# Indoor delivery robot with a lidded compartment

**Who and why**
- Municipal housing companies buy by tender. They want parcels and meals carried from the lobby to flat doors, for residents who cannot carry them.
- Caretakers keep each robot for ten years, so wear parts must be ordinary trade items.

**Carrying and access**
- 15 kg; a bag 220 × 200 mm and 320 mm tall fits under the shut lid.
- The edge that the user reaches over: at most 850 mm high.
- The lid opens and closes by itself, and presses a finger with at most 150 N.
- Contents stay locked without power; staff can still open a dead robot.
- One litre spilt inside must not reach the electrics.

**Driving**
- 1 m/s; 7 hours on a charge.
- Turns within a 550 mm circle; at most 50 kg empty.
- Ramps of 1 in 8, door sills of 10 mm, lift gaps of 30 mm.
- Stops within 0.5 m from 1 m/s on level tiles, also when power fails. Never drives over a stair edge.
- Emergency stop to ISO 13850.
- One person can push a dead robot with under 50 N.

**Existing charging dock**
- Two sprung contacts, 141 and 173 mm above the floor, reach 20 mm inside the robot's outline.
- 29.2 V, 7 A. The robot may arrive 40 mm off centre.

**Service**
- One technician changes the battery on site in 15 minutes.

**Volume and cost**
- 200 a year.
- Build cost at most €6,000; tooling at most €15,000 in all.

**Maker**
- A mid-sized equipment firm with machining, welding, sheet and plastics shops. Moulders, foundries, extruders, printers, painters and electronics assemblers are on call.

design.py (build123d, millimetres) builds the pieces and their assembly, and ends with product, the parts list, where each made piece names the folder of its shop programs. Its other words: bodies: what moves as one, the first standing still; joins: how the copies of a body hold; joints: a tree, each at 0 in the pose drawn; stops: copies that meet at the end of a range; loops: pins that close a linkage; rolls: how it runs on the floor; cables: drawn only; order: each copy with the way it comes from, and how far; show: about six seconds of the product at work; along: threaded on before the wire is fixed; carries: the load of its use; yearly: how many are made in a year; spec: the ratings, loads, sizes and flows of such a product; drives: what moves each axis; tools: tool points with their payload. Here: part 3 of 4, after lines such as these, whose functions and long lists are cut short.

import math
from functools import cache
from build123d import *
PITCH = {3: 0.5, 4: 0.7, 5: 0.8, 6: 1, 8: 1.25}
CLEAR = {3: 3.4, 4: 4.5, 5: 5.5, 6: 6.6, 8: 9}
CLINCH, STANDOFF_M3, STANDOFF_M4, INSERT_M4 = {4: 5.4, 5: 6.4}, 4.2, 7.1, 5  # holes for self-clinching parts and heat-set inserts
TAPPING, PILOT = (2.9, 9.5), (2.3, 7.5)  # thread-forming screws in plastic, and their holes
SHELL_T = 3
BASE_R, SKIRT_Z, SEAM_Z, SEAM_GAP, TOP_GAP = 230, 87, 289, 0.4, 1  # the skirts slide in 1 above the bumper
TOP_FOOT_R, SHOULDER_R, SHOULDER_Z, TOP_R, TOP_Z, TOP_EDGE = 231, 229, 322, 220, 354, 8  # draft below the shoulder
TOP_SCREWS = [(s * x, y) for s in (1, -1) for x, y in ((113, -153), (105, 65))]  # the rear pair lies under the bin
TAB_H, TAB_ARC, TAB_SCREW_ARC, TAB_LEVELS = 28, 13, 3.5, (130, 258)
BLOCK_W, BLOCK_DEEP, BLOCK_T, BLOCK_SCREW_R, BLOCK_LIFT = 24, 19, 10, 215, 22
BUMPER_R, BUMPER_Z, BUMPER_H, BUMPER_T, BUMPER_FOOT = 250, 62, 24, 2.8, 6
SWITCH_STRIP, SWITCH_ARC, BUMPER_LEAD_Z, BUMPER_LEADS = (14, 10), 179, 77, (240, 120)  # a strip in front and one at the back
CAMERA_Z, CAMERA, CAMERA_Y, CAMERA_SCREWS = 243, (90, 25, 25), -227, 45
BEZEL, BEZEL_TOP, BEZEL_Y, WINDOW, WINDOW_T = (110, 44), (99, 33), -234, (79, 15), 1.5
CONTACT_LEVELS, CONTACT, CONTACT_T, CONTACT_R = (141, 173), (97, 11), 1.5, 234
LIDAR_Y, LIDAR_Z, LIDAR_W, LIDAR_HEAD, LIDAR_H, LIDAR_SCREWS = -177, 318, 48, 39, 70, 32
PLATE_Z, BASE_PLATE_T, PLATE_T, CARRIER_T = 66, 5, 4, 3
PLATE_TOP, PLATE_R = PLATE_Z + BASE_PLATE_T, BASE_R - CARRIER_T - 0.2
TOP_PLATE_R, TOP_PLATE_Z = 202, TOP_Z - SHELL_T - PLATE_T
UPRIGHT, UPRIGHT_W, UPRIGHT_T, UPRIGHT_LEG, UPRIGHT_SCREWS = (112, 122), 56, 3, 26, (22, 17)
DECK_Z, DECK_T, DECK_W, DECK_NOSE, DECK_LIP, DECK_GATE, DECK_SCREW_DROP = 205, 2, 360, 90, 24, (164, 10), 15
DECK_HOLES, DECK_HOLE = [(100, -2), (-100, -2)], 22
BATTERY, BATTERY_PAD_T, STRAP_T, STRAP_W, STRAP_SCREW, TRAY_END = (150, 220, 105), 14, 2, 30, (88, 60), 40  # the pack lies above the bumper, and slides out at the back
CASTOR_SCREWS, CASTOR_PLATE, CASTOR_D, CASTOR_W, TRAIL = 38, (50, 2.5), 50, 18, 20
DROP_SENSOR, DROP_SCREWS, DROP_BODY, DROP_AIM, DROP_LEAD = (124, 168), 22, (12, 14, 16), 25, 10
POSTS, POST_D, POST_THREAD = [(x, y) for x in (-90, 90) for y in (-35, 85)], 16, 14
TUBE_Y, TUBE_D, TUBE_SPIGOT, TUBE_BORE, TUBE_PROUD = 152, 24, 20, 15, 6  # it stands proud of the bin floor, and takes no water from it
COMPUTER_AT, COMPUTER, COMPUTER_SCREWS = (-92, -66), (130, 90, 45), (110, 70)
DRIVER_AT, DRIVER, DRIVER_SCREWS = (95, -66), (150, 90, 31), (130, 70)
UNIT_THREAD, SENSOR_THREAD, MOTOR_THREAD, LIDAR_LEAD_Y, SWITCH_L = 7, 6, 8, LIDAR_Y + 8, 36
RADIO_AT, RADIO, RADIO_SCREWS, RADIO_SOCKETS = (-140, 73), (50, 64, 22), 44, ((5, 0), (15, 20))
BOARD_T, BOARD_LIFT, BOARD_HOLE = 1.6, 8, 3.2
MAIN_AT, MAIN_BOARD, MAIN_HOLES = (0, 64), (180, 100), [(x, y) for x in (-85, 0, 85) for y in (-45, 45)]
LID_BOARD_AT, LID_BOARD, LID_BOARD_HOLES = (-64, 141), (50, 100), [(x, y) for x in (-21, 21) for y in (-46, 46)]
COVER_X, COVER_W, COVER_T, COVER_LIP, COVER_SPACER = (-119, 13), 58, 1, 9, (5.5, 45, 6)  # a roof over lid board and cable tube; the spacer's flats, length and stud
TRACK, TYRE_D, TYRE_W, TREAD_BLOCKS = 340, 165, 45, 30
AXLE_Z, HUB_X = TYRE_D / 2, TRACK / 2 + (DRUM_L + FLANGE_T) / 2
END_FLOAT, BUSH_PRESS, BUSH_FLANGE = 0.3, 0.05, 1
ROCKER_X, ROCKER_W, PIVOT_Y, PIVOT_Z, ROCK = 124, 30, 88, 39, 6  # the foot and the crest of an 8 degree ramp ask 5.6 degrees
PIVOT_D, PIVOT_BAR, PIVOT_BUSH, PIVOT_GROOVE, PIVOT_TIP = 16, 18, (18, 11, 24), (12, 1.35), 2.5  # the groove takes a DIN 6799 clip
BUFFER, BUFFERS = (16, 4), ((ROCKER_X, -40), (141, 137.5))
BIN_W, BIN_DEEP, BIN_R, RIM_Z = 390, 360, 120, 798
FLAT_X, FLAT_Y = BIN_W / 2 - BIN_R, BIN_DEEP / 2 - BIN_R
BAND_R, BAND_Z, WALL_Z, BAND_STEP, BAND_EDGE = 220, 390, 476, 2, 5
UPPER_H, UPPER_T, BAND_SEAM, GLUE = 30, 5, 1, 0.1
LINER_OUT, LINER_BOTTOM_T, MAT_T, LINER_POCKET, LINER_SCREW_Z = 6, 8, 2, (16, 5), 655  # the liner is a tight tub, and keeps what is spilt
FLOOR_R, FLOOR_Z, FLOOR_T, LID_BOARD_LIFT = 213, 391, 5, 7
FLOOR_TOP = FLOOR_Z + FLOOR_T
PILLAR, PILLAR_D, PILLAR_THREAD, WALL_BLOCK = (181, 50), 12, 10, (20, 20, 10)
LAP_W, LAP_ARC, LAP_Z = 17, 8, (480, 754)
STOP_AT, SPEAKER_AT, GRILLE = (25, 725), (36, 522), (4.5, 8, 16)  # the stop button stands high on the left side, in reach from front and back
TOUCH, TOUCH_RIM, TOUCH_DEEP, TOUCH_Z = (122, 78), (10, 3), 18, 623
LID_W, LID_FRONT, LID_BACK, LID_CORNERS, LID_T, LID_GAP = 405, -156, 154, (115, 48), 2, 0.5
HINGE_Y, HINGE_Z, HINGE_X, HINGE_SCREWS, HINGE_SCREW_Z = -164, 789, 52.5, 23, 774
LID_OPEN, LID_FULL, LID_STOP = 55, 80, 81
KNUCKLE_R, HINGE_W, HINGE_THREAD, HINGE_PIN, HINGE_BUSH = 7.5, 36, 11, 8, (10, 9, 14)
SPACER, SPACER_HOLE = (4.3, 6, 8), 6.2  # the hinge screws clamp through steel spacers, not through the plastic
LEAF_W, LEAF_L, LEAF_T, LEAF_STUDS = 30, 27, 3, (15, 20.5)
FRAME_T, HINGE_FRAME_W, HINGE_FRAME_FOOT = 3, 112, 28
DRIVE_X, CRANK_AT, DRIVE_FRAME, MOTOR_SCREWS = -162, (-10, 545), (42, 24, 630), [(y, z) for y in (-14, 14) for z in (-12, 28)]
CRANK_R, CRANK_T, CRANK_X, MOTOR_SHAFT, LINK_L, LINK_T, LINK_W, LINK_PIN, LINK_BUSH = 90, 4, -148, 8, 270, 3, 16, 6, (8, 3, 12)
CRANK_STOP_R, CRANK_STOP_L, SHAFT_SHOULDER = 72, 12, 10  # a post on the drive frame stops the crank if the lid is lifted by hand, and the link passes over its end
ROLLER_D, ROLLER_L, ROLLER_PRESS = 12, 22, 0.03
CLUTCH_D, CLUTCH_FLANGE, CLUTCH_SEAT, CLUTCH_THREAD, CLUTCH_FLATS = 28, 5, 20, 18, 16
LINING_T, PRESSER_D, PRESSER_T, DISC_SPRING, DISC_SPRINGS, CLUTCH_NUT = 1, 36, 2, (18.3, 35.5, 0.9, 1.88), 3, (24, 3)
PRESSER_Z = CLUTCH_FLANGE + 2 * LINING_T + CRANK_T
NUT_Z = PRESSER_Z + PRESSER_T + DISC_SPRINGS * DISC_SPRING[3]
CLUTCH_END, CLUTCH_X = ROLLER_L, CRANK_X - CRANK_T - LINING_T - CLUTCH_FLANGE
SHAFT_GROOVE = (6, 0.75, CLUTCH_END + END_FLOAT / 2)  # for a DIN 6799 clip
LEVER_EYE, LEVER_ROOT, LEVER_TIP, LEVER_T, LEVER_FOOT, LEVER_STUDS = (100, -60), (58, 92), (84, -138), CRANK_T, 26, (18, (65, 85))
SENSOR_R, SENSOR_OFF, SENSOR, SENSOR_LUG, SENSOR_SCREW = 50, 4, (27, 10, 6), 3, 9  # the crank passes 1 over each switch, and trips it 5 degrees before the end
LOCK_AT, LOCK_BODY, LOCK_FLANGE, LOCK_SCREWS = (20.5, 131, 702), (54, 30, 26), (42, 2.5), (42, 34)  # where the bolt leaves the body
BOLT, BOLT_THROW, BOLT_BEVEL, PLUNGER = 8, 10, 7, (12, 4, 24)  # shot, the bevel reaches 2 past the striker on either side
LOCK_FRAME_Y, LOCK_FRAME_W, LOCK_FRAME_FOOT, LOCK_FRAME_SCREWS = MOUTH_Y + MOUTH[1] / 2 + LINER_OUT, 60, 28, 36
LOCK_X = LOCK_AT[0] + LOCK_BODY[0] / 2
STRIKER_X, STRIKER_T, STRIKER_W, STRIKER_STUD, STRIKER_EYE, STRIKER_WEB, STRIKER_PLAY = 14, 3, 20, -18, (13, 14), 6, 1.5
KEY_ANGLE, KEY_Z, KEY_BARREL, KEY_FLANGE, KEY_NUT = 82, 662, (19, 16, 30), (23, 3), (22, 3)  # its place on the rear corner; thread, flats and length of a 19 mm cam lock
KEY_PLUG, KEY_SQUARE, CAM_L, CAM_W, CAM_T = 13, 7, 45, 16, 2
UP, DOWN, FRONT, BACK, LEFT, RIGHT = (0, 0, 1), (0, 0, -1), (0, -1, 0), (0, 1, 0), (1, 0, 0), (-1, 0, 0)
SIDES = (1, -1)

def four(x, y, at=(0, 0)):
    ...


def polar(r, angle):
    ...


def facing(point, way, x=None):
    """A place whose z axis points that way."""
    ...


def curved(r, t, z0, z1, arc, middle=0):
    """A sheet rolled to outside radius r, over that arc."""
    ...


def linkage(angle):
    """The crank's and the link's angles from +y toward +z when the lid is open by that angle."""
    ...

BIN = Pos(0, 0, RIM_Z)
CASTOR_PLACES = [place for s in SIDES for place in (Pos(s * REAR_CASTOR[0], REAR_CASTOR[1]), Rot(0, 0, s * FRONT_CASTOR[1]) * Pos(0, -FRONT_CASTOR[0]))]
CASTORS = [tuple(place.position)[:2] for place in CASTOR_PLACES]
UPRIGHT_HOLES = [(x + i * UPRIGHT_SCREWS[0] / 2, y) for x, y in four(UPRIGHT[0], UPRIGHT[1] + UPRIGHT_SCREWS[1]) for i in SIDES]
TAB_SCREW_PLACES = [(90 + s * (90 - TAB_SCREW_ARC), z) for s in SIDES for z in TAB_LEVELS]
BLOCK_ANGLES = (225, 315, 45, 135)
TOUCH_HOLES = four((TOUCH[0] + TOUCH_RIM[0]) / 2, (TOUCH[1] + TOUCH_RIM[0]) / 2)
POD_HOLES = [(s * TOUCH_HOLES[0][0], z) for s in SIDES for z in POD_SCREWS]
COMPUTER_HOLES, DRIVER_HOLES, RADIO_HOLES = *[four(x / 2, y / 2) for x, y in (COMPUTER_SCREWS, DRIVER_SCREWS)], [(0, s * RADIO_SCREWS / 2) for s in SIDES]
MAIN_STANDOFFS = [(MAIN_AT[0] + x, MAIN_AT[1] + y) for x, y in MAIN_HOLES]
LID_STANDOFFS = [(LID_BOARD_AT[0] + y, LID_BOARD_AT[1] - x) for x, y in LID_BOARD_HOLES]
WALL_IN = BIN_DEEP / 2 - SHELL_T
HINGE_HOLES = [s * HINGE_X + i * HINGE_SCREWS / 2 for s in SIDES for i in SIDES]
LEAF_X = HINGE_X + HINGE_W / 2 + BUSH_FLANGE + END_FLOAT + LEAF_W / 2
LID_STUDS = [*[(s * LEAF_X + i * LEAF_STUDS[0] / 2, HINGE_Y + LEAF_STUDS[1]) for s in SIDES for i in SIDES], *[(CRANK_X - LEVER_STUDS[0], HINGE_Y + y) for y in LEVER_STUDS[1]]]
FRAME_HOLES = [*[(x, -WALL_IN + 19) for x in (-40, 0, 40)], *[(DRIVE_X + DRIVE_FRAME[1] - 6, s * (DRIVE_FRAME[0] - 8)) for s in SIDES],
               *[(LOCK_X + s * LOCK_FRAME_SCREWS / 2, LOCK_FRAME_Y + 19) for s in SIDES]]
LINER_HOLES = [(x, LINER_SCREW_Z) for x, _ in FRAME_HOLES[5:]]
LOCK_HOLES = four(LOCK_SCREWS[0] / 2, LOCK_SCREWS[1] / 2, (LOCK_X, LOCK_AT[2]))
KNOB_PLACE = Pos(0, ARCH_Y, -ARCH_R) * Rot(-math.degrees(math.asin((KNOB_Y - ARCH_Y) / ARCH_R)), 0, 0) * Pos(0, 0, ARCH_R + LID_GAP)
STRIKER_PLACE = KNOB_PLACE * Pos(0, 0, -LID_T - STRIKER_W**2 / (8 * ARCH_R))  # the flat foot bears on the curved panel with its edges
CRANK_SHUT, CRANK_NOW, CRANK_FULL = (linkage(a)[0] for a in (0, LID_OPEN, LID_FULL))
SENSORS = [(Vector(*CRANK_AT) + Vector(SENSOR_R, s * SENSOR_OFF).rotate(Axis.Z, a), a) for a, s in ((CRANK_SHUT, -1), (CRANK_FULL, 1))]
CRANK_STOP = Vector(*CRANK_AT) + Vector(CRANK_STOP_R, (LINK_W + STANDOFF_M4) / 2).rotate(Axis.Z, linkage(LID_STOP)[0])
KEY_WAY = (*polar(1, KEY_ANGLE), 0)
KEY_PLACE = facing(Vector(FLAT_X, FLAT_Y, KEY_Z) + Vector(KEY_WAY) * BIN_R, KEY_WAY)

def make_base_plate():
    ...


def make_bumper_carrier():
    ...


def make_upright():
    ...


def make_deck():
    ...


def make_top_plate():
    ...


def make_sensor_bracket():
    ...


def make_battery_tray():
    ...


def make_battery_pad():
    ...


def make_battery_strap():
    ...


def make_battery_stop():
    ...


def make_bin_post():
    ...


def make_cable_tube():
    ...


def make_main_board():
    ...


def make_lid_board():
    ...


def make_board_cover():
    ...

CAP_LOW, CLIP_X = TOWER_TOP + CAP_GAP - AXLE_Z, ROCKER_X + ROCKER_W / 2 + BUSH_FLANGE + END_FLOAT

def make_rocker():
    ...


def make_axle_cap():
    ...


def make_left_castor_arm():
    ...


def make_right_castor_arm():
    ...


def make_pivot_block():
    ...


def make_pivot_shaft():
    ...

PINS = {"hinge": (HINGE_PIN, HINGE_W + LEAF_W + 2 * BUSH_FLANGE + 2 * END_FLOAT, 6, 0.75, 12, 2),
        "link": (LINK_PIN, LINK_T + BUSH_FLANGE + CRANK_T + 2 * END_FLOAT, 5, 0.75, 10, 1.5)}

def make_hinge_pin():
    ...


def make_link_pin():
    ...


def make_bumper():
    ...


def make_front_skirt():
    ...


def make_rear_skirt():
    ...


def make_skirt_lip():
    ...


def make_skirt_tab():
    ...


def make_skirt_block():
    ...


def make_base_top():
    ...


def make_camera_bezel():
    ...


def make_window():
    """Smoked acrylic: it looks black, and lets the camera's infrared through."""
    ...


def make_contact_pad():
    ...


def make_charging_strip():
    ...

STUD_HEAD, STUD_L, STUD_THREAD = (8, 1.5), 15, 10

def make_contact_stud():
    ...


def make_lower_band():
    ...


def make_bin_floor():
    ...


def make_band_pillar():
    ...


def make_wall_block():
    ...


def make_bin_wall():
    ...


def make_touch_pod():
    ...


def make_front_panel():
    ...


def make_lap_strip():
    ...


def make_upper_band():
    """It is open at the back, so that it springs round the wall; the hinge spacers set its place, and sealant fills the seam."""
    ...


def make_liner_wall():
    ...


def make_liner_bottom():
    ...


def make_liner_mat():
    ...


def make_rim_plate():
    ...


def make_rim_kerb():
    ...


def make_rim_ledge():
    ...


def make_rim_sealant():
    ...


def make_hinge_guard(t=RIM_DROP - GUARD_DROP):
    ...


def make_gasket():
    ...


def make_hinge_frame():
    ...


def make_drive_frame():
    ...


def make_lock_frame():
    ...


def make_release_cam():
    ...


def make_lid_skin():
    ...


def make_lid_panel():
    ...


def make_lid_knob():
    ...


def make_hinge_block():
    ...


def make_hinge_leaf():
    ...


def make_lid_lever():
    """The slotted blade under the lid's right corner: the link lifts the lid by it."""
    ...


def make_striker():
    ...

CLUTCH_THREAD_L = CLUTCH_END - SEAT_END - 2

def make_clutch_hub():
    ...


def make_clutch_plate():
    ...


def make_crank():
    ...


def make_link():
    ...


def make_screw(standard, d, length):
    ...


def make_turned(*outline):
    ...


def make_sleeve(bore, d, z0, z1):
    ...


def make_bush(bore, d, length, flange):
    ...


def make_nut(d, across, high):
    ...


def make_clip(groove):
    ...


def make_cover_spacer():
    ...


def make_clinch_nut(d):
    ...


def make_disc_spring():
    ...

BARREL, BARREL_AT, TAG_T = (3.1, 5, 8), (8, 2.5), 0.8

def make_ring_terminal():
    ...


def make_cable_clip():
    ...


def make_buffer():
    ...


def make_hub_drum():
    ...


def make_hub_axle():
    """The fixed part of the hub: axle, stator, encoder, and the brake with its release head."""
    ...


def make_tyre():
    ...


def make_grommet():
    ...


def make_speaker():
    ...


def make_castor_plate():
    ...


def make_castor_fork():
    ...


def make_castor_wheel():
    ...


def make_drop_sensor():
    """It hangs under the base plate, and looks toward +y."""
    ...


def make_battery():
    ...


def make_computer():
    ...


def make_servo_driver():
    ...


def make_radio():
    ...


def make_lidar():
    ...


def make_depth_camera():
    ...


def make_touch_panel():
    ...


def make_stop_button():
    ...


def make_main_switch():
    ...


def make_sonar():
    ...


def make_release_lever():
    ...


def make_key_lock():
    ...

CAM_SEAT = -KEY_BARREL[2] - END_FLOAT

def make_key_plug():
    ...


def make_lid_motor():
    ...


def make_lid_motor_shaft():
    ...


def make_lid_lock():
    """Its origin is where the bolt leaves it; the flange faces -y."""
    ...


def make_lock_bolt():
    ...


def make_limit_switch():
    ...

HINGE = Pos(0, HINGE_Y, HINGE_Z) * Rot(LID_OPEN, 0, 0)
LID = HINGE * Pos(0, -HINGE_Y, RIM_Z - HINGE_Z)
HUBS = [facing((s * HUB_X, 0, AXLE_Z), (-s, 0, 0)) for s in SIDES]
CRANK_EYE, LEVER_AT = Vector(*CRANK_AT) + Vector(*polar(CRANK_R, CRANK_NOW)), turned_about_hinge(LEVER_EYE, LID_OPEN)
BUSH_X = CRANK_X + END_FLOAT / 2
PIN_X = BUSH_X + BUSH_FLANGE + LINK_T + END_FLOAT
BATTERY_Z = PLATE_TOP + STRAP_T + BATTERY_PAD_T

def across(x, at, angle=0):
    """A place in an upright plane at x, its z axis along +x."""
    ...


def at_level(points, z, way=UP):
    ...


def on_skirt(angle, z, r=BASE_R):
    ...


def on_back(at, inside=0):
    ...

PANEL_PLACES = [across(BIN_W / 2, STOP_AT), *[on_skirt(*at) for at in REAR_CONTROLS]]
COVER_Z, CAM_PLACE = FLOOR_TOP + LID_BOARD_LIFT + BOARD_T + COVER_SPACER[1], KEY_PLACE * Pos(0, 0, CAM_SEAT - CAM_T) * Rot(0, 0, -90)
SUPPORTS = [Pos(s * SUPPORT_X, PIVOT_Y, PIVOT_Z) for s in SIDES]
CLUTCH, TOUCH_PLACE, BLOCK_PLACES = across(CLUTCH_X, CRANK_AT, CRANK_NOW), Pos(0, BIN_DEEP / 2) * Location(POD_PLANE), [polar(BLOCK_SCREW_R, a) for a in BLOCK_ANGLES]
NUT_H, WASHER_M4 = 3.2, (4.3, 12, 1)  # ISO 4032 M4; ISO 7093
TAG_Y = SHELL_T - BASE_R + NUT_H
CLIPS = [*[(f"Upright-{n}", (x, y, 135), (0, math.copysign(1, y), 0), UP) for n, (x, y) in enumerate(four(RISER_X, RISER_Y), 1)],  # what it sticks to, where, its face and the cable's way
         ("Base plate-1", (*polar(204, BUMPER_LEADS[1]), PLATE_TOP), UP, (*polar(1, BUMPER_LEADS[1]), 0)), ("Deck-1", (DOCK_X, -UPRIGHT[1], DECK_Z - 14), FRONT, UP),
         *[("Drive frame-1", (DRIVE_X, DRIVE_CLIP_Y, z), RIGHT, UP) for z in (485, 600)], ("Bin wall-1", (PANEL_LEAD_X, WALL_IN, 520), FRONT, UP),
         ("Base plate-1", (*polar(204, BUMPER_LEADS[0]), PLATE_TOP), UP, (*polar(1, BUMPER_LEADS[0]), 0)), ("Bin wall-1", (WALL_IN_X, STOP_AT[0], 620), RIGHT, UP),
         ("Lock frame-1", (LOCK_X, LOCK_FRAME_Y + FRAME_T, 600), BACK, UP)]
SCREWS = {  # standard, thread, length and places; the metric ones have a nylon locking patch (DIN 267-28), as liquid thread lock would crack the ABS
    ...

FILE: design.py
    "Post screw": ("ISO7380", 8, 16, at_level(POSTS, TOP_PLATE_Z, DOWN) + at_level(POSTS, FLOOR_TOP)),
    "Tab screw": ("ISO7380", 4, 8, [on_skirt(a, z) for a, z in TAB_SCREW_PLACES]),
    "Skirt screw": ("ISO7380", 4, 35, at_level(BLOCK_PLACES, PLATE_Z, DOWN)),
    "Base top screw": ("ISO7380", 4, 8, at_level(TOP_SCREWS, TOP_Z)),
    "Pillar screw": ("ISO10642", 4, 12, at_level(four(*PILLAR), FLOOR_Z, DOWN)),
    "Cover screw": ("ISO7380", 3, 6, at_level(LID_STANDOFFS, COVER_Z + COVER_T)),
    "Frame screw": ("ISO7380", 4, 8, at_level(FRAME_HOLES, FLOOR_TOP + FRAME_T)),
    "Motor screw": ("ISO7380", 4, 10, [across(DRIVE_X + FRAME_T, CRANK_AT) * Pos(y, z) for y, z in MOTOR_SCREWS]),
    "Switch screw": ("ISO7380", 3, 6, [across(DRIVE_X + FRAME_T + SENSOR_LUG, p, a) * Pos(s * SENSOR_SCREW, 0) for p, a in SENSORS for s in SIDES]),
    "Touch screw": ("TAPPING", *TAPPING, [TOUCH_PLACE * place for place in at_level(TOUCH_HOLES, TOUCH_RIM[1])]),
    "Pod screw": ("TAPPING", *TAPPING, [facing((x, WALL_IN, z), FRONT) for x, z in POD_HOLES]),
    "Lock screw": ("ISO7380", 3, 5, [facing((x, LOCK_FRAME_Y + FRAME_T + LOCK_FLANGE[1], z), BACK) for x, z in LOCK_HOLES]),
    "Cam screw": ("ISO7380", 4, 8, [CAM_PLACE * facing((0, 0, -WASHER_M4[2]), DOWN)]),
    "Wall screw": ("ISO7380", 4, 20, at_level(four(*PILLAR), WALL_Z + WALL_BLOCK[2])),
    "Liner screw": ("ISO7380", 4, 8, [facing((x, LOCK_FRAME_Y - SHELL_T, z), FRONT) for x, z in LINER_HOLES]),
    "Hinge screw": ("ISO7380", 4, 20, [facing((x, -BIN_DEEP / 2 - GLUE - UPPER_T, HINGE_SCREW_Z), FRONT) for x in HINGE_HOLES]),
    "Knob screw": ("ISO7380", 4, 10, [LID * STRIKER_PLACE * facing((0, 0, -STRIKER_T), DOWN)]),
}


def screws(name):
    *size, places = SCREWS[name]
    return [place * make_screw(*size) for place in places]


def copies(piece, places):
    return [place * piece for place in places]


if __name__ == "__main__":
    hinge_pins = [facing((s * (HINGE_X - HINGE_W / 2), HINGE_Y, HINGE_Z), (s, 0, 0), BACK) for s in SIDES]
    link_pins = [facing((PIN_X, p.X, p.Y), RIGHT) for p in (CRANK_EYE, LEVER_AT)]
    contacts = [Pos(0, 0, z) for z in CONTACT_LEVELS]
    disc_springs = [CLUTCH * facing((0, 0, PRESSER_Z + PRESSER_T + (k + k % 2) * DISC_SPRING[3]), DOWN if k % 2 else UP) for k in range(DISC_SPRINGS)]
    lid_nuts = [*at_level(LID_STUDS[:4], LID_GAP - LID_T - LEAF_T, DOWN), *at_level(LID_STUDS[4:], LID_GAP - LID_T - LEVER_T, DOWN), STRIKER_PLACE * facing((STRIKER_STUD, 0, -STRIKER_T), DOWN)]
    assembly = Compound(children=[
        Pos(0, 0, PLATE_Z) * make_base_plate(),  # Base plate-1
        Pos(0, 0, BUMPER_Z) * make_bumper_carrier(),  # Bumper carrier-1
        Pos(0, 0, BUMPER_Z) * make_bumper(),  # Bumper-1
        *copies(curved(BASE_R + SWITCH_STRIP[0], SWITCH_STRIP[0] - GLUE, -SWITCH_STRIP[1] / 2, SWITCH_STRIP[1] / 2, SWITCH_ARC), [Pos(0, 0, BUMPER_Z + BUMPER_H / 2) * Rot(0, 0, a) for a in (-90, 90)]),  # Bumper switch
        *copies(make_sleeve(CLEAR[4], STANDOFF_M4, 0, BLOCK_LIFT), at_level(BLOCK_PLACES, PLATE_Z)),  # Skirt standoff
        *copies(make_castor_plate(), [Pos(0, 0, PLATE_Z) * place for place in CASTOR_PLACES]),  # Castor plate
        *copies(make_castor_fork(), at_level(CASTORS, PLATE_Z)),  # Castor fork
        *copies(make_castor_wheel(), [facing((x, y + TRAIL, CASTOR_D / 2), LEFT) for x, y in CASTORS]),  # Castor wheel
        *copies(make_drop_sensor(), [Pos(x, y, PLATE_Z) * Rot(0, 0, 0 if y > 0 else 180) for x, y in four(*DROP_SENSOR)]),  # Drop sensor
        *copies(make_hub_drum(), HUBS),  # Hub drum
        *copies(make_hub_axle(), HUBS),  # Hub axle
        *copies(make_tyre(), HUBS),  # Tyre
        facing((0, PIVOT_Y, PIVOT_Z), LEFT) * make_pivot_shaft(),  # Pivot shaft-1
        *copies(make_pivot_block(), SUPPORTS),  # Pivot block

        *copies(make_rocker(), [Pos(s * ROCKER_X, PIVOT_Y, PIVOT_Z) for s in SIDES]),  # Rocker
        *copies(make_bush(PIVOT_D, *PIVOT_BUSH), [facing((s * ROCKER_X + i * (ROCKER_W / 2 + BUSH_FLANGE), PIVOT_Y, PIVOT_Z), (-i, 0, 0)) for s in SIDES for i in SIDES]),  # Pivot bush
        *copies(make_clip(PIVOT_GROOVE[0]), [facing((s * CLIP_X, PIVOT_Y, PIVOT_Z), (s, 0, 0)) for s in SIDES]),  # Pivot clip
        make_left_castor_arm(),  # Left castor arm-1
        make_right_castor_arm(),  # Right castor arm-1
        *copies(make_axle_cap(), [Pos(s * ROCKER_X, 0, AXLE_Z) for s in SIDES]),  # Axle cap
        *copies(make_buffer(), at_level([(s * x, y) for x, y in BUFFERS for s in SIDES], PLATE_Z)),  # Buffer
        Pos(0, 0, PLATE_TOP) * make_battery_tray(),  # Battery tray-1
        Pos(0, 0, PLATE_TOP + STRAP_T) * make_battery_pad(),  # Battery pad-1
        Pos(0, 0, BATTERY_Z) * make_battery(),  # Battery-1
        *copies(make_battery_strap(), at_level([(0, s * STRAP_SCREW[1]) for s in SIDES], PLATE_TOP + STRAP_T)),  # Battery strap
        Pos(0, BATTERY[1] / 2, PLATE_TOP) * make_battery_stop(),  # Battery stop-1
        *copies(make_upright(), [Pos(x, y, PLATE_TOP) * Rot(0, 0, 0 if y > 0 else 180) for x, y in four(*UPRIGHT)]),  # Upright
        *copies(make_clinch_nut(5), at_level(UPRIGHT_HOLES, PLATE_TOP + UPRIGHT_T) + at_level(UPRIGHT_HOLES, TOP_PLATE_Z - UPRIGHT_T, DOWN)),  # Upright nut
        Pos(0, 0, DECK_Z) * make_deck(),  # Deck-1
        *copies(make_clinch_nut(4), [facing((x, y, DECK_Z - DECK_SCREW_DROP), (0, -math.copysign(1, y), 0)) for x, y in four(UPRIGHT[0], UPRIGHT[1] - DECK_T)]),  # Deck nut
        *copies(make_grommet(), at_level(DECK_HOLES, DECK_Z)),  # Grommet
        *copies(make_sleeve(3, STANDOFF_M3, 0, DECK_T + BOARD_LIFT), at_level(MAIN_STANDOFFS, DECK_Z - DECK_T)),  # Main board standoff
        Pos(*MAIN_AT, DECK_Z + BOARD_LIFT) * make_main_board(),  # Main board-1
        Pos(*COMPUTER_AT, DECK_Z) * make_computer(),  # Computer-1
        Pos(*DRIVER_AT, DECK_Z) * make_servo_driver(),  # Servo driver-1
        Pos(*RADIO_AT, DECK_Z) * make_radio(),  # Radio-1
        Pos(0, 0, TOP_PLATE_Z) * make_top_plate(),  # Top plate-1
        Pos(0, 0, TOP_PLATE_Z) * make_sensor_bracket(),  # Sensor bracket-1
        Pos(0, LIDAR_Y, LIDAR_Z) * make_lidar(),  # Lidar-1
        Pos(0, CAMERA_Y, CAMERA_Z) * make_depth_camera(),  # Depth camera-1
        *copies(make_bin_post(), at_level(POSTS, TOP_PLATE_Z + PLATE_T)),  # Bin post
        Pos(0, TUBE_Y, TOP_PLATE_Z + PLATE_T) * make_cable_tube(),  # Cable tube-1
        Pos(0, 0, SKIRT_Z) * make_front_skirt(),  # Front skirt-1
        Pos(0, 0, SKIRT_Z) * make_rear_skirt(),  # Rear skirt-1
        *copies(make_skirt_lip(), [Pos(0, 0, SEAM_Z) * Rot(0, 0, a) for a in (-90, 90)]),  # Skirt lip
        *copies(make_skirt_tab(), [Pos(0, 0, z) * Rot(0, a, 0) for a in (180, 0) for z in TAB_LEVELS]),  # Skirt tab
        *copies(make_clinch_nut(4), [on_skirt(a, z, BASE_R - 2 * SHELL_T - 0.03) * Rot(180, 0, 0) for a, z in TAB_SCREW_PLACES]),  # Tab nut
        *copies(make_skirt_block(), [Rot(0, 0, a) * Pos(BLOCK_SCREW_R, 0, PLATE_Z + BLOCK_LIFT) for a in BLOCK_ANGLES]),  # Skirt block
        *copies(make_sleeve(4, INSERT_M4, -8, 0), at_level(BLOCK_PLACES, PLATE_Z + BLOCK_LIFT + BLOCK_T)),  # Block insert
        Pos(0, 0, CAMERA_Z) * make_camera_bezel(),  # Camera bezel-1
        facing((0, BEZEL_Y + 1.5 + WINDOW_T, CAMERA_Z), FRONT, LEFT) * make_window(),  # Camera window-1
        *copies(make_contact_pad(), contacts),  # Contact pad
        *copies(make_charging_strip(), contacts),  # Charging strip
        *copies(make_contact_stud(), [facing((0, -CONTACT_R, z), BACK) for z in CONTACT_LEVELS]),  # Contact stud
        *copies(make_nut(4, 7, NUT_H), [facing((0, y, z), BACK) for y in (TAG_Y - NUT_H, TAG_Y + TAG_T) for z in CONTACT_LEVELS]),  # Contact nut
        *copies(make_ring_terminal(), [facing((0, TAG_Y, z), BACK, LEFT) for z in CONTACT_LEVELS]),  # Ring terminal
        PANEL_PLACES[1] * make_main_switch(),  # Main switch-1
        PANEL_PLACES[2] * make_release_lever(),  # Brake release lever-1
        *copies(make_sonar(), PANEL_PLACES[3:]),  # Rear sonar
        Pos(0, 0, SEAM_Z) * make_base_top(),  # Base top-1
        Pos(0, 0, FLOOR_Z) * make_bin_floor(),  # Bin floor-1
        *copies(make_band_pillar(), at_level(four(*PILLAR), FLOOR_TOP)),  # Band pillar
        *copies(make_sleeve(3, STANDOFF_M3, 0, FLOOR_T + LID_BOARD_LIFT), at_level(LID_STANDOFFS, FLOOR_Z)),  # Lid board standoff
        Pos(*LID_BOARD_AT, FLOOR_TOP + LID_BOARD_LIFT) * Rot(0, 0, -90) * make_lid_board(),  # Lid board-1
        *copies(make_cover_spacer(), at_level(LID_STANDOFFS, COVER_Z - COVER_SPACER[1])),  # Cover spacer
        Pos(0, 0, COVER_Z) * make_board_cover(),  # Board cover-1
        Pos(0, 0, BAND_Z) * make_lower_band(),  # Lower band-1
        BIN * make_bin_wall(),  # Bin wall-1
        facing((0, -WALL_IN, WALL_Z), FRONT, LEFT) * make_front_panel(),  # Front panel-1
        *copies(make_lap_strip(), [Pos(s * FLAT_X, -WALL_IN, sum(LAP_Z) / 2) * Rot(0, 90 - 90 * s, 0) for s in SIDES]),  # Lap strip
        *copies(make_wall_block(), [Pos(x, y, WALL_Z) * Rot(0, 0, 0 if x > 0 else 180) for x, y in four(*PILLAR)]),  # Wall block
        BIN * make_upper_band(),  # Upper band-1
        BIN * make_rim_ledge(),  # Rim ledge-1
        *copies(make_sleeve(*SPACER[:2], 0, SPACER[2]), [facing((x, -WALL_IN, HINGE_SCREW_Z), FRONT) for x in HINGE_HOLES]),  # Hinge spacer
        Pos(0, BIN_DEEP / 2, 0) * make_touch_pod(),  # Touch pod-1
        TOUCH_PLACE * make_touch_panel(),  # Touch panel-1
        PANEL_PLACES[0] * make_stop_button(),  # Stop button-1
        *copies(make_nut(22, 27, 5), [PANEL_PLACES[0] * Pos(0, 0, -SHELL_T - 5), *[place * Pos(0, 0, -SHELL_T - 5.45) for place in PANEL_PLACES[1:]]]),  # Panel nut
        on_back(SPEAKER_AT, SHELL_T) * make_speaker(),  # Speaker-1
        Pos(0, -WALL_IN, FLOOR_TOP) * make_hinge_frame(),  # Hinge frame-1
        Pos(DRIVE_X, 0, FLOOR_TOP) * make_drive_frame(),  # Drive frame-1
        Pos(LOCK_X, LOCK_FRAME_Y, FLOOR_TOP) * make_lock_frame(),  # Lock frame-1
        Pos(LOCK_AT) * make_lid_lock(),  # Lid lock-1
        Pos(LOCK_AT) * make_lock_bolt(),  # Lock bolt-1
        KEY_PLACE * make_key_lock(),  # Key lock-1
        KEY_PLACE * make_key_plug(),  # Key plug-1
        KEY_PLACE * Pos(0, 0, -SHELL_T - KEY_NUT[1] - 0.52) * make_nut(KEY_BARREL[0], *KEY_NUT),  # Key nut-1
        CAM_PLACE * make_release_cam(),  # Release cam-1
        CAM_PLACE * make_sleeve(*WASHER_M4[:2], -WASHER_M4[2], 0),  # Cam washer-1
        across(DRIVE_X, CRANK_STOP) * make_sleeve(4, STANDOFF_M4, 0, CRANK_STOP_L),  # Crank stop-1
        across(DRIVE_X, CRANK_AT) * make_lid_motor(),  # Lid motor-1
        across(DRIVE_X, CRANK_AT, CRANK_NOW) * make_lid_motor_shaft(),  # Lid motor shaft-1
        *copies(make_limit_switch(), [across(DRIVE_X + FRAME_T, p, a) for p, a in SENSORS]),  # Limit switch
        CLUTCH * make_clutch_hub(),  # Clutch hub-1
        CLUTCH * make_sleeve(MOTOR_SHAFT, ROLLER_D + ROLLER_PRESS, 0, ROLLER_L),  # Roller clutch-1
        CLUTCH * Pos(0, 0, SHAFT_GROOVE[2]) * make_clip(SHAFT_GROOVE[0]),  # Shaft clip-1
        *copies(make_sleeve(CLUTCH_SEAT + 0.2, CLUTCH_D, 0, LINING_T), [CLUTCH * Pos(0, 0, z) for z in (CLUTCH_FLANGE, PRESSER_Z - LINING_T)]),  # Clutch lining
        CLUTCH * Pos(0, 0, CLUTCH_FLANGE + LINING_T) * make_crank(),  # Crank-1
        CLUTCH * Pos(0, 0, PRESSER_Z) * make_clutch_plate(),  # Clutch plate-1
        *copies(make_disc_spring(), disc_springs),  # Disc spring
        CLUTCH * Pos(0, 0, NUT_Z) * make_nut(CLUTCH_THREAD, *CLUTCH_NUT),  # Clutch nut-1
        across(BUSH_X + BUSH_FLANGE, CRANK_EYE, linkage(LID_OPEN)[1]) * make_link(),  # Link-1
        *copies(make_bush(LINK_PIN, *LINK_BUSH), [across(BUSH_X, p) for p in (CRANK_EYE, LEVER_AT)]),  # Link bush
        *copies(make_link_pin(), link_pins),  # Link pin
        *copies(make_clip(5), [place * Pos(0, 0, PINS["link"][1]) * Rot(0, 0, 90) for place in link_pins]),  # Link clip
        BIN * make_liner_wall(),  # Liner wall-1
        Pos(0, 0, FLOOR_TOP) * make_liner_bottom(),  # Liner bottom-1
        Pos(0, 0, FLOOR_TOP + LINER_BOTTOM_T) * make_liner_mat(),  # Liner mat-1
        BIN * make_rim_plate(),  # Rim plate-1
        BIN * make_rim_kerb(),  # Rim kerb-1
        BIN * make_rim_sealant(),  # Rim sealant-1
        BIN * make_hinge_guard(),  # Hinge guard-1
        BIN * make_gasket(),  # Gasket-1
        *copies(make_hinge_block(), [Pos(s * HINGE_X, HINGE_Y, HINGE_Z) for s in SIDES]),  # Hinge block
        *copies(make_hinge_pin(), hinge_pins),  # Hinge pin
        *copies(make_clip(6), [place * Pos(0, 0, PINS["hinge"][1]) * Rot(0, 0, 180) for place in hinge_pins]),  # Hinge clip
        *copies(make_hinge_leaf(), [HINGE * Pos(s * LEAF_X, 0, 0) for s in SIDES]),  # Hinge leaf
        *copies(make_bush(HINGE_PIN, *HINGE_BUSH), [HINGE * facing((s * LEAF_X + i * (LEAF_W / 2 + BUSH_FLANGE), 0, 0), (-i, 0, 0)) for s in SIDES for i in SIDES]),  # Hinge bush
        LID * make_lid_skin(),  # Lid skin-1
        LID * make_lid_panel(),  # Lid panel-1
        LID * KNOB_PLACE * make_lid_knob(),  # Lid knob-1
        HINGE * Pos(CRANK_X, 0, 0) * make_lid_lever(),  # Lid lever-1
        LID * STRIKER_PLACE * make_striker(),  # Striker-1
        *copies(make_turned((0, 0), (4, 0), (4, 9.5), (3.1, 10), (0, 10)), [LID * place for place in (*at_level(LID_STUDS, LID_GAP, DOWN), KNOB_PLACE * facing((STRIKER_STUD, 0, 0), DOWN))]),  # Lid stud
        *copies(make_nut(4, 7, NUT_H), [LID * place for place in lid_nuts]),  # Lid nut
        *copies(make_cable_clip(), [facing(*place) for _, *place in CLIPS]),  # Cable clip
        *screws("Castor screw"),  # Castor screw
        *screws("Drop sensor screw"),  # Drop sensor screw
        *screws("Support screw"),  # Support screw
        *screws("Set screw"),  # Set screw
        *screws("Arm screw"),  # Arm screw
        *screws("Clamp screw"),  # Clamp screw
        *screws("Strap screw"),  # Strap screw
        *screws("Stop screw"),  # Stop screw
        *screws("Upright screw"),  # Upright screw
        *screws("Top plate screw"),  # Top plate screw
        *screws("Deck screw"),  # Deck screw
        *screws("Unit screw"),  # Unit screw
        *screws("Main board screw"),  # Main board screw
        *screws("Bracket screw"),  # Bracket screw
        *screws("Lidar screw"),  # Lidar screw
        *screws("Camera screw"),  # Camera screw
        *screws("Post screw"),  # Post screw
        *screws("Tab screw"),  # Tab screw
        *screws("Skirt screw"),  # Skirt screw
        *screws("Base top screw"),  # Base top screw
        *screws("Pillar screw"),  # Pillar screw
        *screws("Cover screw"),  # Cover screw
        *screws("Frame screw"),  # Frame screw
        *screws("Motor screw"),  # Motor screw
        *screws("Switch screw"),  # Switch screw
        *screws("Touch screw"),  # Touch screw
        *screws("Pod screw"),  # Pod screw
        *screws("Lock screw"),  # Lock screw
        *screws("Cam screw"),  # Cam screw
        *screws("Wall screw"),  # Wall screw
        *screws("Liner screw"),  # Liner screw
        *screws("Hinge screw"),  # Hinge screw
        *screws("Knob screw"),  # Knob screw
    ])


# ---- The product
def each(name, *numbers):
    return [f"{name}-{n}" for n in numbers]


def every(name, count=None):
    return each(name, *range(1, (count or len(SCREWS[name][3])) + 1))


def made(name, material, finish, **more):
    return {name: {"folder": name.lower().replace(" ", "_"), "material": material, "finish": finish, **more}}


def unit(name, what, finish, grams, material=None, **more):
    return {name: {"bought": what, "finish": finish, "grams": grams, **({"material": material} if material else {}), **more}}


def thread(d, start, way, length, male=False, pitch=None):
    return {"male": male, "d": d, "pitch": pitch or PITCH[d], "from": list(start), "to": [a + b * length for a, b in zip(start, way)]}


def threads(d, points, z, way, length):
    return [thread(d, (x, y, z), way, length) for x, y in points]


def put(names, way=None, travel=60, **more):
    return {"put": [names] if isinstance(names, str) else list(names), **({"from": list(way), "travel": travel} if way else {}), **more}


def group(name, steps, way=None, travel=60, **more):
    return [{"group": name, "steps": steps}, put("@" + name, way, travel, **more)]


def screw_in(name, *numbers):
    """Steps for those screws, each from the way that its head faces."""
    ways = {}
    for n in numbers or range(1, len(SCREWS[name][3]) + 1):
        ways.setdefault(tuple(round(v, 4) for v in Plane(SCREWS[name][3][n - 1]).z_dir), []).append(f"{name}-{n}")
    return [put(names, way, SCREWS[name][2] + 4) for way, names in ways.items()]


def joined(kind, names, to):
    return [[a, b, kind] for a, b in zip(names, to if isinstance(to, list) else [to] * len(names))]


STEEL, TURNING, SHEET, ALLOY, STAINLESS = "mild steel S235", "free-cutting steel 11SMnPb30", "aluminium 5052-H32", "aluminium 6061-T6", "stainless steel 303"
WHITE, BLUE, BLACK = "#f2f3f6 plastic", "#1aa8f0 paint", "black paint"
HUB_MOTOR = "brushless hub servo motor wheel 6.5 inch, 24 V 200 W, 5 N m, 10 N m peak, with solid tyre 165 x 45, Hall sensors, encoder and spring-applied brake 6 N m with cable hand release"
LOCK_UNIT = "solenoid bolt lock 24 V 6 W, continuous duty, shut by its spring, throw 10, with bolt switch and release rod"
KEY_UNIT = "key cam lock 19 x 30, quarter turn, with square drive"
CASTOR_UNIT = "swivel castor 50 mm, polyurethane wheel, 30 kg"
GEARMOTOR = "worm gear motor 24 V 15 W 500:1, 4 N m at 10 rpm, with hardened output shaft, Hall encoder and suppression capacitors"
LID_UP = (0, *polar(1, LID_OPEN + 90))
LID_DOWN, KNOB_UP = tuple(-v for v in LID_UP), Plane(LID * KNOB_PLACE).z_dir
NAMES = ("left", "right")
CASTOR_NAMES = ("left rear", "left front", "right rear", "right front")

PIECES = {
    **made("Base plate", STEEL, BLACK), **made("Bumper carrier", STEEL, BLACK), **made("Upright", STEEL, BLACK), **made("Deck", SHEET, "aluminium"),
    **made("Top plate", STEEL, BLACK), **made("Sensor bracket", STEEL, BLACK), **made("Battery tray", STEEL, BLACK),
    **made("Battery pad", "foam", "dark grey foam"), **made("Battery strap", STEEL, BLACK), **made("Battery stop", STEEL, BLACK), **made("Bin post", TURNING, "blackened steel"),
    **made("Cable tube", "acetal (POM)", "black plastic"), **made("Main board", "FR4", "green"), **made("Lid board", "FR4", "green"),
    **made("Rocker", ALLOY, "aluminium"), **made("Axle cap", ALLOY, "aluminium"), **made("Pivot shaft", STAINLESS, "stainless steel"),
    **made("Left castor arm", "structural steel S355", BLACK), **made("Right castor arm", "structural steel S355", BLACK),
    **made("Front skirt", "ABS", WHITE), **made("Rear skirt", "ABS", WHITE), **made("Skirt lip", "ABS", WHITE),
    **made("Skirt tab", SHEET, "aluminium"), **made("Skirt block", "ABS", WHITE), **made("Base top", "ABS", WHITE), **made("Camera bezel", "resin", "#f2f3f6 paint"),
    **made("Camera window", "acrylic", "#15171b plastic"), **made("Contact pad", "PA12", "#f2f3f6 paint"), **made("Charging strip", "copper", "copper"),
    **made("Contact stud", "brass C360", "brass", threads=[thread(4, (0, 0, STUD_L), DOWN, STUD_THREAD, True)]),
    **made("Bin floor", SHEET, "aluminium"), **made("Band pillar", ALLOY, "aluminium"), **made("Lower band", "ABS", BLUE), **made("Bin wall", "ABS", WHITE),
    **made("Front panel", "ABS", WHITE), **made("Lap strip", "ABS", WHITE), **made("Wall block", "ABS", WHITE), **made("Upper band", "ABS", BLUE),
    **made("Hinge frame", STEEL, BLACK), **made("Drive frame", STEEL, BLACK), **made("Crank", STEEL, "zinc steel"), **made("Link", STEEL, "zinc steel"),
    **made("Link pin", STAINLESS, "stainless steel"), **made("Clutch plate", STEEL, "zinc steel"),
    **made("Clutch hub", TURNING, "blackened steel", threads=[thread(CLUTCH_THREAD, (0, 0, CLUTCH_END), DOWN, CLUTCH_THREAD_L, True, 1)]),
    **made("Liner wall", "ABS", "light grey plastic"), **made("Liner bottom", "ABS", "light grey plastic"), **made("Liner mat", "rubber EPDM", "dark grey rubber"),
    **made("Rim plate", "ABS", "dark grey plastic"), **made("Gasket", "foam", "black foam"),
    **made("Hinge block", ALLOY, "black anodised aluminium"), **made("Hinge leaf", ALLOY, "black anodised aluminium"), **made("Hinge pin", STAINLESS, "stainless steel"),
    **made("Lid skin", SHEET, "#eef2f5 paint"), **made("Lid panel", SHEET, "light grey paint"), **made("Lid knob", STAINLESS, "stainless steel"), **made("Lid lever", SHEET, "aluminium"),
    **made("Lock frame", STEEL, BLACK), **made("Striker", STEEL, "zinc steel"), **made("Touch pod", "PA12", "#f2f3f6 paint"),
    **made("Pivot block", ALLOY, "aluminium"), **made("Hinge guard", "ABS", BLUE), **made("Rim kerb", "ABS", "dark grey plastic"), **made("Rim ledge", "ABS", WHITE),
    **made("Board cover", SHEET, "aluminium"), **made("Release cam", STEEL, "zinc steel"),
    **{name: {"bought": f"{standard} {'' if standard == 'TAPPING' else 'M'}{d}x{length}"} for name, (standard, d, length, _) in SCREWS.items()},
    **{name: {"bought": what} for name, what in {
        "Main board standoff": f"STANDOFF M3x{DECK_T + BOARD_LIFT}", "Lid board standoff": f"STANDOFF M3x{FLOOR_T + LID_BOARD_LIFT}",
        "Upright nut": "CLINCH M5", "Tab nut": "CLINCH M4", "Block insert": "INSERT M4x8", "Crank stop": f"STANDOFF M4x{CRANK_STOP_L}", "Shaft clip": "DIN6799 6",
        "Deck nut": "CLINCH M4", "Lid stud": "STUD M4x10", "Lid nut": "ISO4032 M4", "Contact nut": "ISO4032 M4",
        "Pivot clip": "DIN6799 12", "Hinge clip": "DIN6799 6", "Link clip": "DIN6799 5", "Buffer": "FOOT 16x4"}.items()},
    **unit("Skirt standoff", "self-clinching standoff, unthreaded, 4.5 x 7.1 x 22", "zinc steel", 4), **unit("Hinge spacer", "steel spacer 4.3 x 6 x 8", "zinc steel", 0.9),
    **unit("Roller clutch", "drawn cup roller clutch with bearings HFL0822, 8 x 12 x 22, one-way, 3.15 N m", "steel", 7),
    **unit("Clutch lining", "friction washer 20.2 x 28 x 1, friction 0.35", "brown plastic", 0.6),
    **unit("Disc spring", "disc spring DIN 2093 C 35.5, 35.5 x 18.3 x 0.9, 2.05 high when free, 300 N as fitted", "blackened steel", 5),
    **unit("Clutch nut", "thin steel nut M18 x 1, 24 x 3", "zinc steel", 6, threads=[thread(CLUTCH_THREAD, (0, 0, 0), UP, CLUTCH_NUT[1], False, 1)]),
    **unit("Cover spacer", "hexagon spacer M3 x 45, male and female", "nickel steel", 9,
           threads=[thread(3, (0, 0, 0), DOWN, COVER_SPACER[2], True), thread(3, (0, 0, COVER_SPACER[1]), DOWN, UNIT_THREAD)]),
    **unit("Cam washer", "large washer ISO 7093, 4.3 x 12 x 1", "zinc steel", 0.8), **unit("Rim sealant", "MS polymer sealant, bead 5 x 2", "dark grey rubber", 13, "rubber"),
    **unit("Ring terminal", "crimp ring terminal M4, 2.5 mm2", "nickel steel", 1), **unit("Cable clip", "self-adhesive tie mount with cable tie", "white plastic", 0.7),
    **unit("Bumper", "extruded EPDM safety-edge profile 24 x 20, sold by the metre, its ends vulcanised to a ring", "#2c2d31 rubber", 270, "rubber EPDM"),
    **unit("Bumper switch", "pressure-sensitive switch strip 10 x 14, normally closed, 24 V", "yellow rubber", 65, "rubber"),
    **unit("Castor plate", CASTOR_UNIT, "zinc steel", 80), **unit("Castor fork", CASTOR_UNIT, "zinc steel", 75), **unit("Castor wheel", CASTOR_UNIT, "dark grey plastic", 45),
    **unit("Drop sensor", "time-of-flight drop sensor 5 V 20 mA, switching output", "black plastic", 6),
    **unit("Hub axle", HUB_MOTOR, "steel", 1800), **unit("Hub drum", HUB_MOTOR, "aluminium", 1300), **unit("Tyre", HUB_MOTOR, "black rubber", 400, "rubber"),
    **unit("Pivot bush", "flanged polymer plain bearing 16 x 18 x 12", "yellow plastic", 1.3, "acetal (POM)"),
    **unit("Hinge bush", "flanged polymer plain bearing 8 x 10 x 10", "dark grey plastic", 0.6, "acetal (POM)"),
    **unit("Link bush", "flanged polymer plain bearing 6 x 8 x 4", "yellow plastic", 0.2, "acetal (POM)"),
    **unit("Grommet", "split grommet for a 22 mm hole and a 7.5 mm lead", "black rubber", 2, "rubber"),
    **unit("Battery", "LiFePO4 battery 24 V 24 Ah, with handle, protection board, thermistor and 40 A fuse", "#28508c plastic", 5600),
    **unit("Computer", "fanless computer 12 V 18 W, with inertial unit, CAN and Ethernet", "black anodised aluminium", 750, threads=threads(4, COMPUTER_HOLES, 0, UP, UNIT_THREAD)),
    **unit("Servo driver", "two-channel hub servo driver 24 V, 15 A lasting, 30 A peak, CAN, with enable input and brake outputs", "black anodised aluminium", 430, threads=threads(4, DRIVER_HOLES, 0, UP, UNIT_THREAD)),
    **unit("Radio", "4G and LoRa radio router 12 V 3 W", "dark grey plastic", 130, threads=threads(4, RADIO_HOLES, 0, UP, UNIT_THREAD)),
    **unit("Lidar", "lidar scanner 270 degrees, 12 V 3.6 W, Ethernet", "black plastic", 130, threads=threads(3, four(LIDAR_SCREWS / 2, LIDAR_SCREWS / 2), 0, UP, SENSOR_THREAD)),
    **unit("Depth camera", "stereo depth camera, USB 5 V 2 W", "#15171b plastic", 72, threads=[thread(3, (s * CAMERA_SCREWS / 2, CAMERA[2], 0), FRONT, SENSOR_THREAD) for s in SIDES]),
    **unit("Touch panel", "5 inch serial touch panel 5 V 2 W with audio output", "black plastic", 160),
    **unit("Speaker", "speaker 45 mm 8 ohm 2 W", "black plastic", 35),
    **unit("Stop button", "emergency stop button 22 mm, latching, normally closed, 24 V 5 A", "red plastic", 45, threads=[thread(22, (0, 0, 0), DOWN, 14, True, 1)]),
    **unit("Main switch", "rotary battery switch 22 mm, 24 V 50 A", "black plastic", 50, threads=[thread(22, (0, 0, 0), DOWN, 14, True, 1)]),
    **unit("Brake release lever", "quarter-turn latching lever 22 mm for two Bowden cables, with a switch that opens when it is turned", "#f0c020 plastic", 70,
           threads=[thread(22, (0, 0, 0), DOWN, 14, True, 1)]),
    **unit("Rear sonar", "ultrasonic range sensor 22 mm, 5 V 15 mA, 0.03 to 2 m, 60 degree cone, trigger and echo on one open-collector wire", "black plastic", 12,
           threads=[thread(22, (0, 0, 0), DOWN, 14, True, 1)]),
    **unit("Key lock", KEY_UNIT, "chrome", 30, threads=[thread(KEY_BARREL[0], (0, 0, 0), DOWN, KEY_BARREL[2], True, 1)]),
    **unit("Key plug", KEY_UNIT, "chrome", 22, threads=[thread(4, (0, 0, CAM_SEAT - CAM_T + 0.2), UP, MOTOR_THREAD)]),
    **unit("Key nut", "thin nut M19 x 1 for a cam lock", "zinc steel", 3, threads=[thread(KEY_BARREL[0], (0, 0, 0), UP, KEY_NUT[1], False, 1)]),
    **unit("Panel nut", "panel nut M22 x 1", "black plastic", 2, threads=[thread(22, (0, 0, 0), UP, 5, False, 1)]),
    **unit("Lid motor", GEARMOTOR, "zinc steel", 340, threads=threads(4, MOTOR_SCREWS, 0, DOWN, MOTOR_THREAD)), **unit("Lid motor shaft", GEARMOTOR, "steel", 20),
    **unit("Limit switch", "inductive limit switch 5 V, flat, 3 mm", "orange plastic", 5),
    **unit("Lid lock", LOCK_UNIT, "zinc steel", 140), **unit("Lock bolt", LOCK_UNIT, "steel", 15),
}
PIECES["Hinge screw"]["finish"] = PIECES["Tab screw"]["finish"] = "stainless steel"

BODIES, JOINTS, JOINS, ROCKER_STEPS = {"frame": ["Base plate-1"]}, [], [], []
CASTOR_PARTS = [[f"Castor {part}-{n}" for part in ("plate", "fork", "wheel")] for n in range(1, 5)]
ARMS = [f"{side.title()} castor arm-1" for side in NAMES]

for n, (s, side, arm) in enumerate(zip(SIDES, NAMES, ARMS), 1):
    one, pair, out = (lambda name: f"{name}-{n}"), (2 * n - 1, 2 * n), (s, 0, 0)
    own, castor = range(4 * n - 3, 4 * n + 1), range(8 * n - 7, 8 * n - 3)
    BODIES[f"{side} rocker"] = [*map(one, ("Rocker", "Axle cap", "Hub axle")), arm, CASTOR_PARTS[2 * n - 2][0], *each("Pivot bush", *pair),
                                *each("Clamp screw", *own), *each("Arm screw", *own), *each("Castor screw", *castor)]
    BODIES[f"{side} wheel"] = [one("Hub drum"), one("Tyre")]
    JOINTS += [{"name": f"{side} rocker", "type": "hinge", "on": "frame", "moves": f"{side} rocker", "at": [s * ROCKER_X, PIVOT_Y, PIVOT_Z], "axis": [1, 0, 0], "range": [-ROCK, ROCK]},
               {"name": f"{side} wheel", "type": "hinge", "on": f"{side} rocker", "moves": f"{side} wheel", "at": [s * TRACK / 2, 0, AXLE_Z], "axis": [1, 0, 0]}]
    JOINS += [*joined("press", each("Pivot bush", *pair), one("Rocker")), *joined("glue", each("Buffer", n, n + 2), "Base plate-1")]
    ROCKER_STEPS += [
        put(one("Pivot block"), out, 70), *screw_in("Set screw", n),
        *group(f"{side} rocker", [put(one("Rocker")), put(f"Pivot bush-{pair[0]}", LEFT, 20), put(f"Pivot bush-{pair[1]}", RIGHT, 20)], out, 120), put(one("Pivot clip"), DOWN, 30),
        *group(f"{side} arm", [put(arm), put(CASTOR_PARTS[2 * n - 2], DOWN), *screw_in("Castor screw", *castor)], UP, 100), *screw_in("Arm screw", *own),
        put([*map(one, ("Hub axle", "Hub drum", "Tyre"))], UP, 120), put(one("Axle cap"), UP, 100), *screw_in("Clamp screw", *own)]  # the clamp screws are tightened crosswise to 4 N m
for n, ((x, y), side, on) in enumerate(zip(CASTORS, CASTOR_NAMES, ("left rocker", "frame", "right rocker", "frame")), 1):
    BODIES[f"{side} castor"], BODIES[f"{side} castor wheel"] = [f"Castor fork-{n}"], [f"Castor wheel-{n}"]
    JOINTS += [{"name": f"{side} swivel", "type": "hinge", "on": on, "moves": f"{side} castor", "at": [x, y, PLATE_Z - 8], "axis": [0, 0, 1]},
               {"name": f"{side} castor wheel", "type": "hinge", "on": f"{side} castor", "moves": f"{side} castor wheel", "at": [x, y + TRAIL, CASTOR_D / 2], "axis": [1, 0, 0]}]
BODIES["lid"] = ["Lid skin-1", "Lid panel-1", "Lid knob-1", "Knob screw-1", "Lid lever-1", "Striker-1", "Link pin-2", "Link clip-2", *every("Hinge leaf", 2), *every("Hinge bush", 4),
                 *every("Lid stud", 7), *every("Lid nut", 7)]
BODIES["crank"] = ["Crank-1", "Lid motor shaft-1", "Roller clutch-1", "Shaft clip-1", "Clutch hub-1", *every("Clutch lining", 2), "Clutch plate-1", *every("Disc spring", DISC_SPRINGS), "Clutch nut-1", "Link pin-1", "Link clip-1"]
BODIES["key cam"] = ["Key plug-1", "Release cam-1", "Cam washer-1", "Cam screw-1"]
BODIES["link"], BODIES["bolt"] = ["Link-1", *every("Link bush", 2)], ["Lock bolt-1"]
SHUT, FULL = math.ceil(10 * (CRANK_SHUT - CRANK_NOW)) / 10, math.floor(CRANK_FULL - CRANK_NOW)
JOINTS += [{"name": "lid crank", "type": "hinge", "on": "frame", "moves": "crank", "at": [CRANK_X, *CRANK_AT], "axis": [1, 0, 0], "range": [SHUT, FULL]},
           {"name": "lid link", "type": "hinge", "on": "crank", "moves": "link", "at": [CRANK_X, CRANK_EYE.X, CRANK_EYE.Y], "axis": [1, 0, 0]},
           {"name": "lid", "type": "hinge", "on": "frame", "moves": "lid", "at": [0, HINGE_Y, HINGE_Z], "axis": [1, 0, 0], "range": [-LID_OPEN, LID_FULL - LID_OPEN]},
           {"name": "lid lock", "type": "slide", "on": "frame", "moves": "bolt", "at": list(LOCK_AT), "axis": list(RIGHT), "range": [0, BOLT_THROW], "after": {"lid crank": SHUT}},
           {"name": "key release", "type": "hinge", "on": "frame", "moves": "key cam", "at": list(KEY_PLACE.position), "axis": list(KEY_WAY), "range": [0, 90], "holds_by": ["Key lock-1", "Key plug-1"]}]
JOINS += [
    ["Bumper carrier-1", "Base plate-1", "weld"],  # stitch welds from below
    *joined("glue", ["Bumper-1", *every("Bumper switch", 2)], "Bumper carrier-1"), ["Battery pad-1", "Battery tray-1", "glue"],
    *joined("press", every("Skirt standoff", 4), "Base plate-1"), ["Crank stop-1", "Drive frame-1", "press"],
    *joined("press", every("Deck nut", 4) + every("Main board standoff", 6), "Deck-1"), *joined("snap", every("Grommet", len(DECK_HOLES)), "Deck-1"),
    *joined("press", every("Upright nut", 16), 2 * each("Upright", 1, 1, 2, 2, 3, 3, 4, 4)), *joined("press", every("Tab nut", 4), every("Skirt tab", 4)),
    *joined("press", every("Block insert", 4), every("Skirt block", 4)),  # melted in with a hot tip
    *joined("glue", every("Skirt lip", 2), "Base top-1"), *joined("glue", every("Cable clip", len(CLIPS)), [on for on, *_ in CLIPS]), ["Roller clutch-1", "Clutch hub-1", "press"],
    *joined("glue", ["Skirt block-1", "Skirt block-2", "Camera bezel-1", "Contact pad-1", "Contact pad-2", *every("Skirt tab", 4)], "Front skirt-1"),
    *joined("glue", ["Skirt block-3", "Skirt block-4"], "Rear skirt-1"), ["Camera window-1", "Camera bezel-1", "glue"],
    *joined("solder", every("Contact stud", 2), every("Charging strip", 2)), *joined("press", every("Lid board standoff", 4), "Bin floor-1"),
    *joined("glue", [*every("Lap strip", 2), *every("Wall block", 4), "Upper band-1", "Rim ledge-1", "Speaker-1"], "Bin wall-1"), *joined("glue", every("Lap strip", 2), "Front panel-1"),
    *joined("glue", ["Liner bottom-1", "Rim plate-1"], "Liner wall-1"),  # solvent cement, tight all round
    *joined("glue", ["Rim kerb-1", "Hinge guard-1", "Rim sealant-1"], "Rim plate-1"), ["Rim sealant-1", "Upper band-1", "glue"],  # the bead is cut to take the liner out
    ["Gasket-1", "Rim kerb-1", "glue"], ["Liner mat-1", "Liner bottom-1", "rests"],
    *joined("press", every("Link bush", 2), "Link-1"), *joined("press", every("Hinge bush", 4), each("Hinge leaf", 1, 1, 2, 2)),
    *joined("press", every("Lid stud", 7), "Lid panel-1"), ["Lid skin-1", "Lid panel-1", "glue"]]

ORDER = [
    put("Base plate-1"), put("Bumper carrier-1", DOWN), put(every("Skirt standoff", 4), DOWN, 30),
    *[put(parts, DOWN) for parts in CASTOR_PARTS[1::2]],
    *[put(f"Castor screw-{n}", path=[[0, 0, -9], [s * 45, 0, 0], [0, 0, -60]]) for n, s in ((5, 1), (15, -1))],  # over the wheels: the forks are swung aside for the driver
    put(each("Castor screw", 6, 7, 8, 13, 14, 16), DOWN, 70),
    put(every("Drop sensor", 4), DOWN), *screw_in("Drop sensor screw"), put(every("Buffer", 4), DOWN),
    put("Battery tray-1", UP, 150), put("Battery pad-1", UP, 150), put(every("Battery strap", 2), UP, 150), *screw_in("Strap screw"), put(each("Cable clip", 5, 10), UP),
    *[step for n in range(1, 5) for step in group(f"upright {n}", [
        put(f"Upright-{n}"), put(each("Upright nut", 2 * n - 1, 2 * n), UP, 10), put(each("Upright nut", 2 * n + 7, 2 * n + 8), DOWN, 10), put(f"Cable clip-{n}", CLIPS[n - 1][2], 30)], UP, 150)],
    *screw_in("Upright screw"),
    *group("running gear", [put("Pivot shaft-1"), *ROCKER_STEPS], DOWN, 180), *screw_in("Support screw"),
    *group("deck", [put("Deck-1"), put(each("Deck nut", 1, 3), FRONT, 10), put(each("Deck nut", 2, 4), BACK, 10), put(every("Main board standoff", 6), DOWN, 30), put(every("Grommet", len(DECK_HOLES)), UP, 10),
                    put("Cable clip-6", FRONT, 20), put(["Computer-1", "Servo driver-1", "Radio-1"], UP), *screw_in("Unit screw"), put("Main board-1", UP), *screw_in("Main board screw")], UP, 200), *screw_in("Deck screw"),
    *group("top plate", [put("Top plate-1"), put(every("Bin post", 4), UP), *screw_in("Post screw", 1, 2, 3, 4),
                         *group("sensors", [put("Sensor bracket-1"), put("Lidar-1", UP), *screw_in("Lidar screw"), put("Depth camera-1", FRONT), *screw_in("Camera screw")], DOWN),
                         *screw_in("Bracket screw")], UP, 150), *screw_in("Top plate screw"),
    *group("bumper", [put("Bumper-1"), put(every("Bumper switch", 2), in_place="threaded")], DOWN, 100),  # the strips are laid in through the slit
    *group("base top", [put("Base top-1"), put(every("Skirt lip", 2), DOWN)], UP, 120), *screw_in("Base top screw"), put("Cable tube-1", UP),
    *group("front skirt", [
        put("Front skirt-1"), put(each("Skirt block", 1, 2), BACK), put(each("Block insert", 1, 2), UP, 20), *group("bezel", [put("Camera bezel-1"), put("Camera window-1", BACK, 20)], FRONT),
        put(every("Contact pad", 2), FRONT), *[step for n in (1, 2) for step in group(f"contact {n}", [put(f"Charging strip-{n}"), put(f"Contact stud-{n}", BACK, 20)], FRONT)],
        put(each("Contact nut", 1, 2), BACK, 20), put(every("Ring terminal", 2), BACK, 20), put(each("Contact nut", 3, 4), BACK, 20),
        *[step for n, (a, _) in enumerate(TAB_SCREW_PLACES, 1) for step in group(f"tab {n}", [put(f"Skirt tab-{n}"), put(f"Tab nut-{n}", (*polar(-1, a), 0), 10)], BACK)]], FRONT, 300),
    *screw_in("Skirt screw", 1, 2),
    *group("bin floor", [put("Bin floor-1"), put(every("Lid board standoff", 4), DOWN, 20), put(every("Band pillar", 4), UP), *screw_in("Pillar screw"), put("Lid board-1", UP, 100),
                         put(every("Cover spacer", 4), UP, 20)], UP), *screw_in("Post screw", 5, 6, 7, 8),
    put("Board cover-1", UP), *screw_in("Cover screw"), put("Lower band-1", UP, 300),  # the lid board's leads are plugged in before its cover goes on
    *group("lid drive", [
        put("Drive frame-1"), put("Crank stop-1", RIGHT, 20), put(["Lid motor-1", "Lid motor shaft-1"], RIGHT), *screw_in("Motor screw"), put(every("Limit switch", 2), LEFT), *screw_in("Switch screw"), put(each("Cable clip", 7, 8), RIGHT, 20),
        *group("clutch", [put("Clutch hub-1"), *[put(name, LEFT, 30) for name in ("Roller clutch-1", "Clutch lining-1", "Crank-1", "Clutch lining-2", "Clutch plate-1", *every("Disc spring", DISC_SPRINGS), "Clutch nut-1")]], LEFT),
        put("Shaft clip-1", (0, *polar(-1, CRANK_NOW)), 30)], UP, 300), *screw_in("Frame screw", 4, 5),  # the clutch nut is set to 2.5 N m of slip, with thread lock
    *group("link", [put("Link-1"), put(every("Link bush", 2), RIGHT, 20)], LEFT), put("Link pin-1", LEFT, 20), put("Link clip-1", FRONT, 20),
    put("Lock frame-1", UP, 350), *screw_in("Frame screw", 6, 7), put(["Lid lock-1", "Lock bolt-1"], BACK), *screw_in("Lock screw"), put("Cable clip-12", BACK, 20),
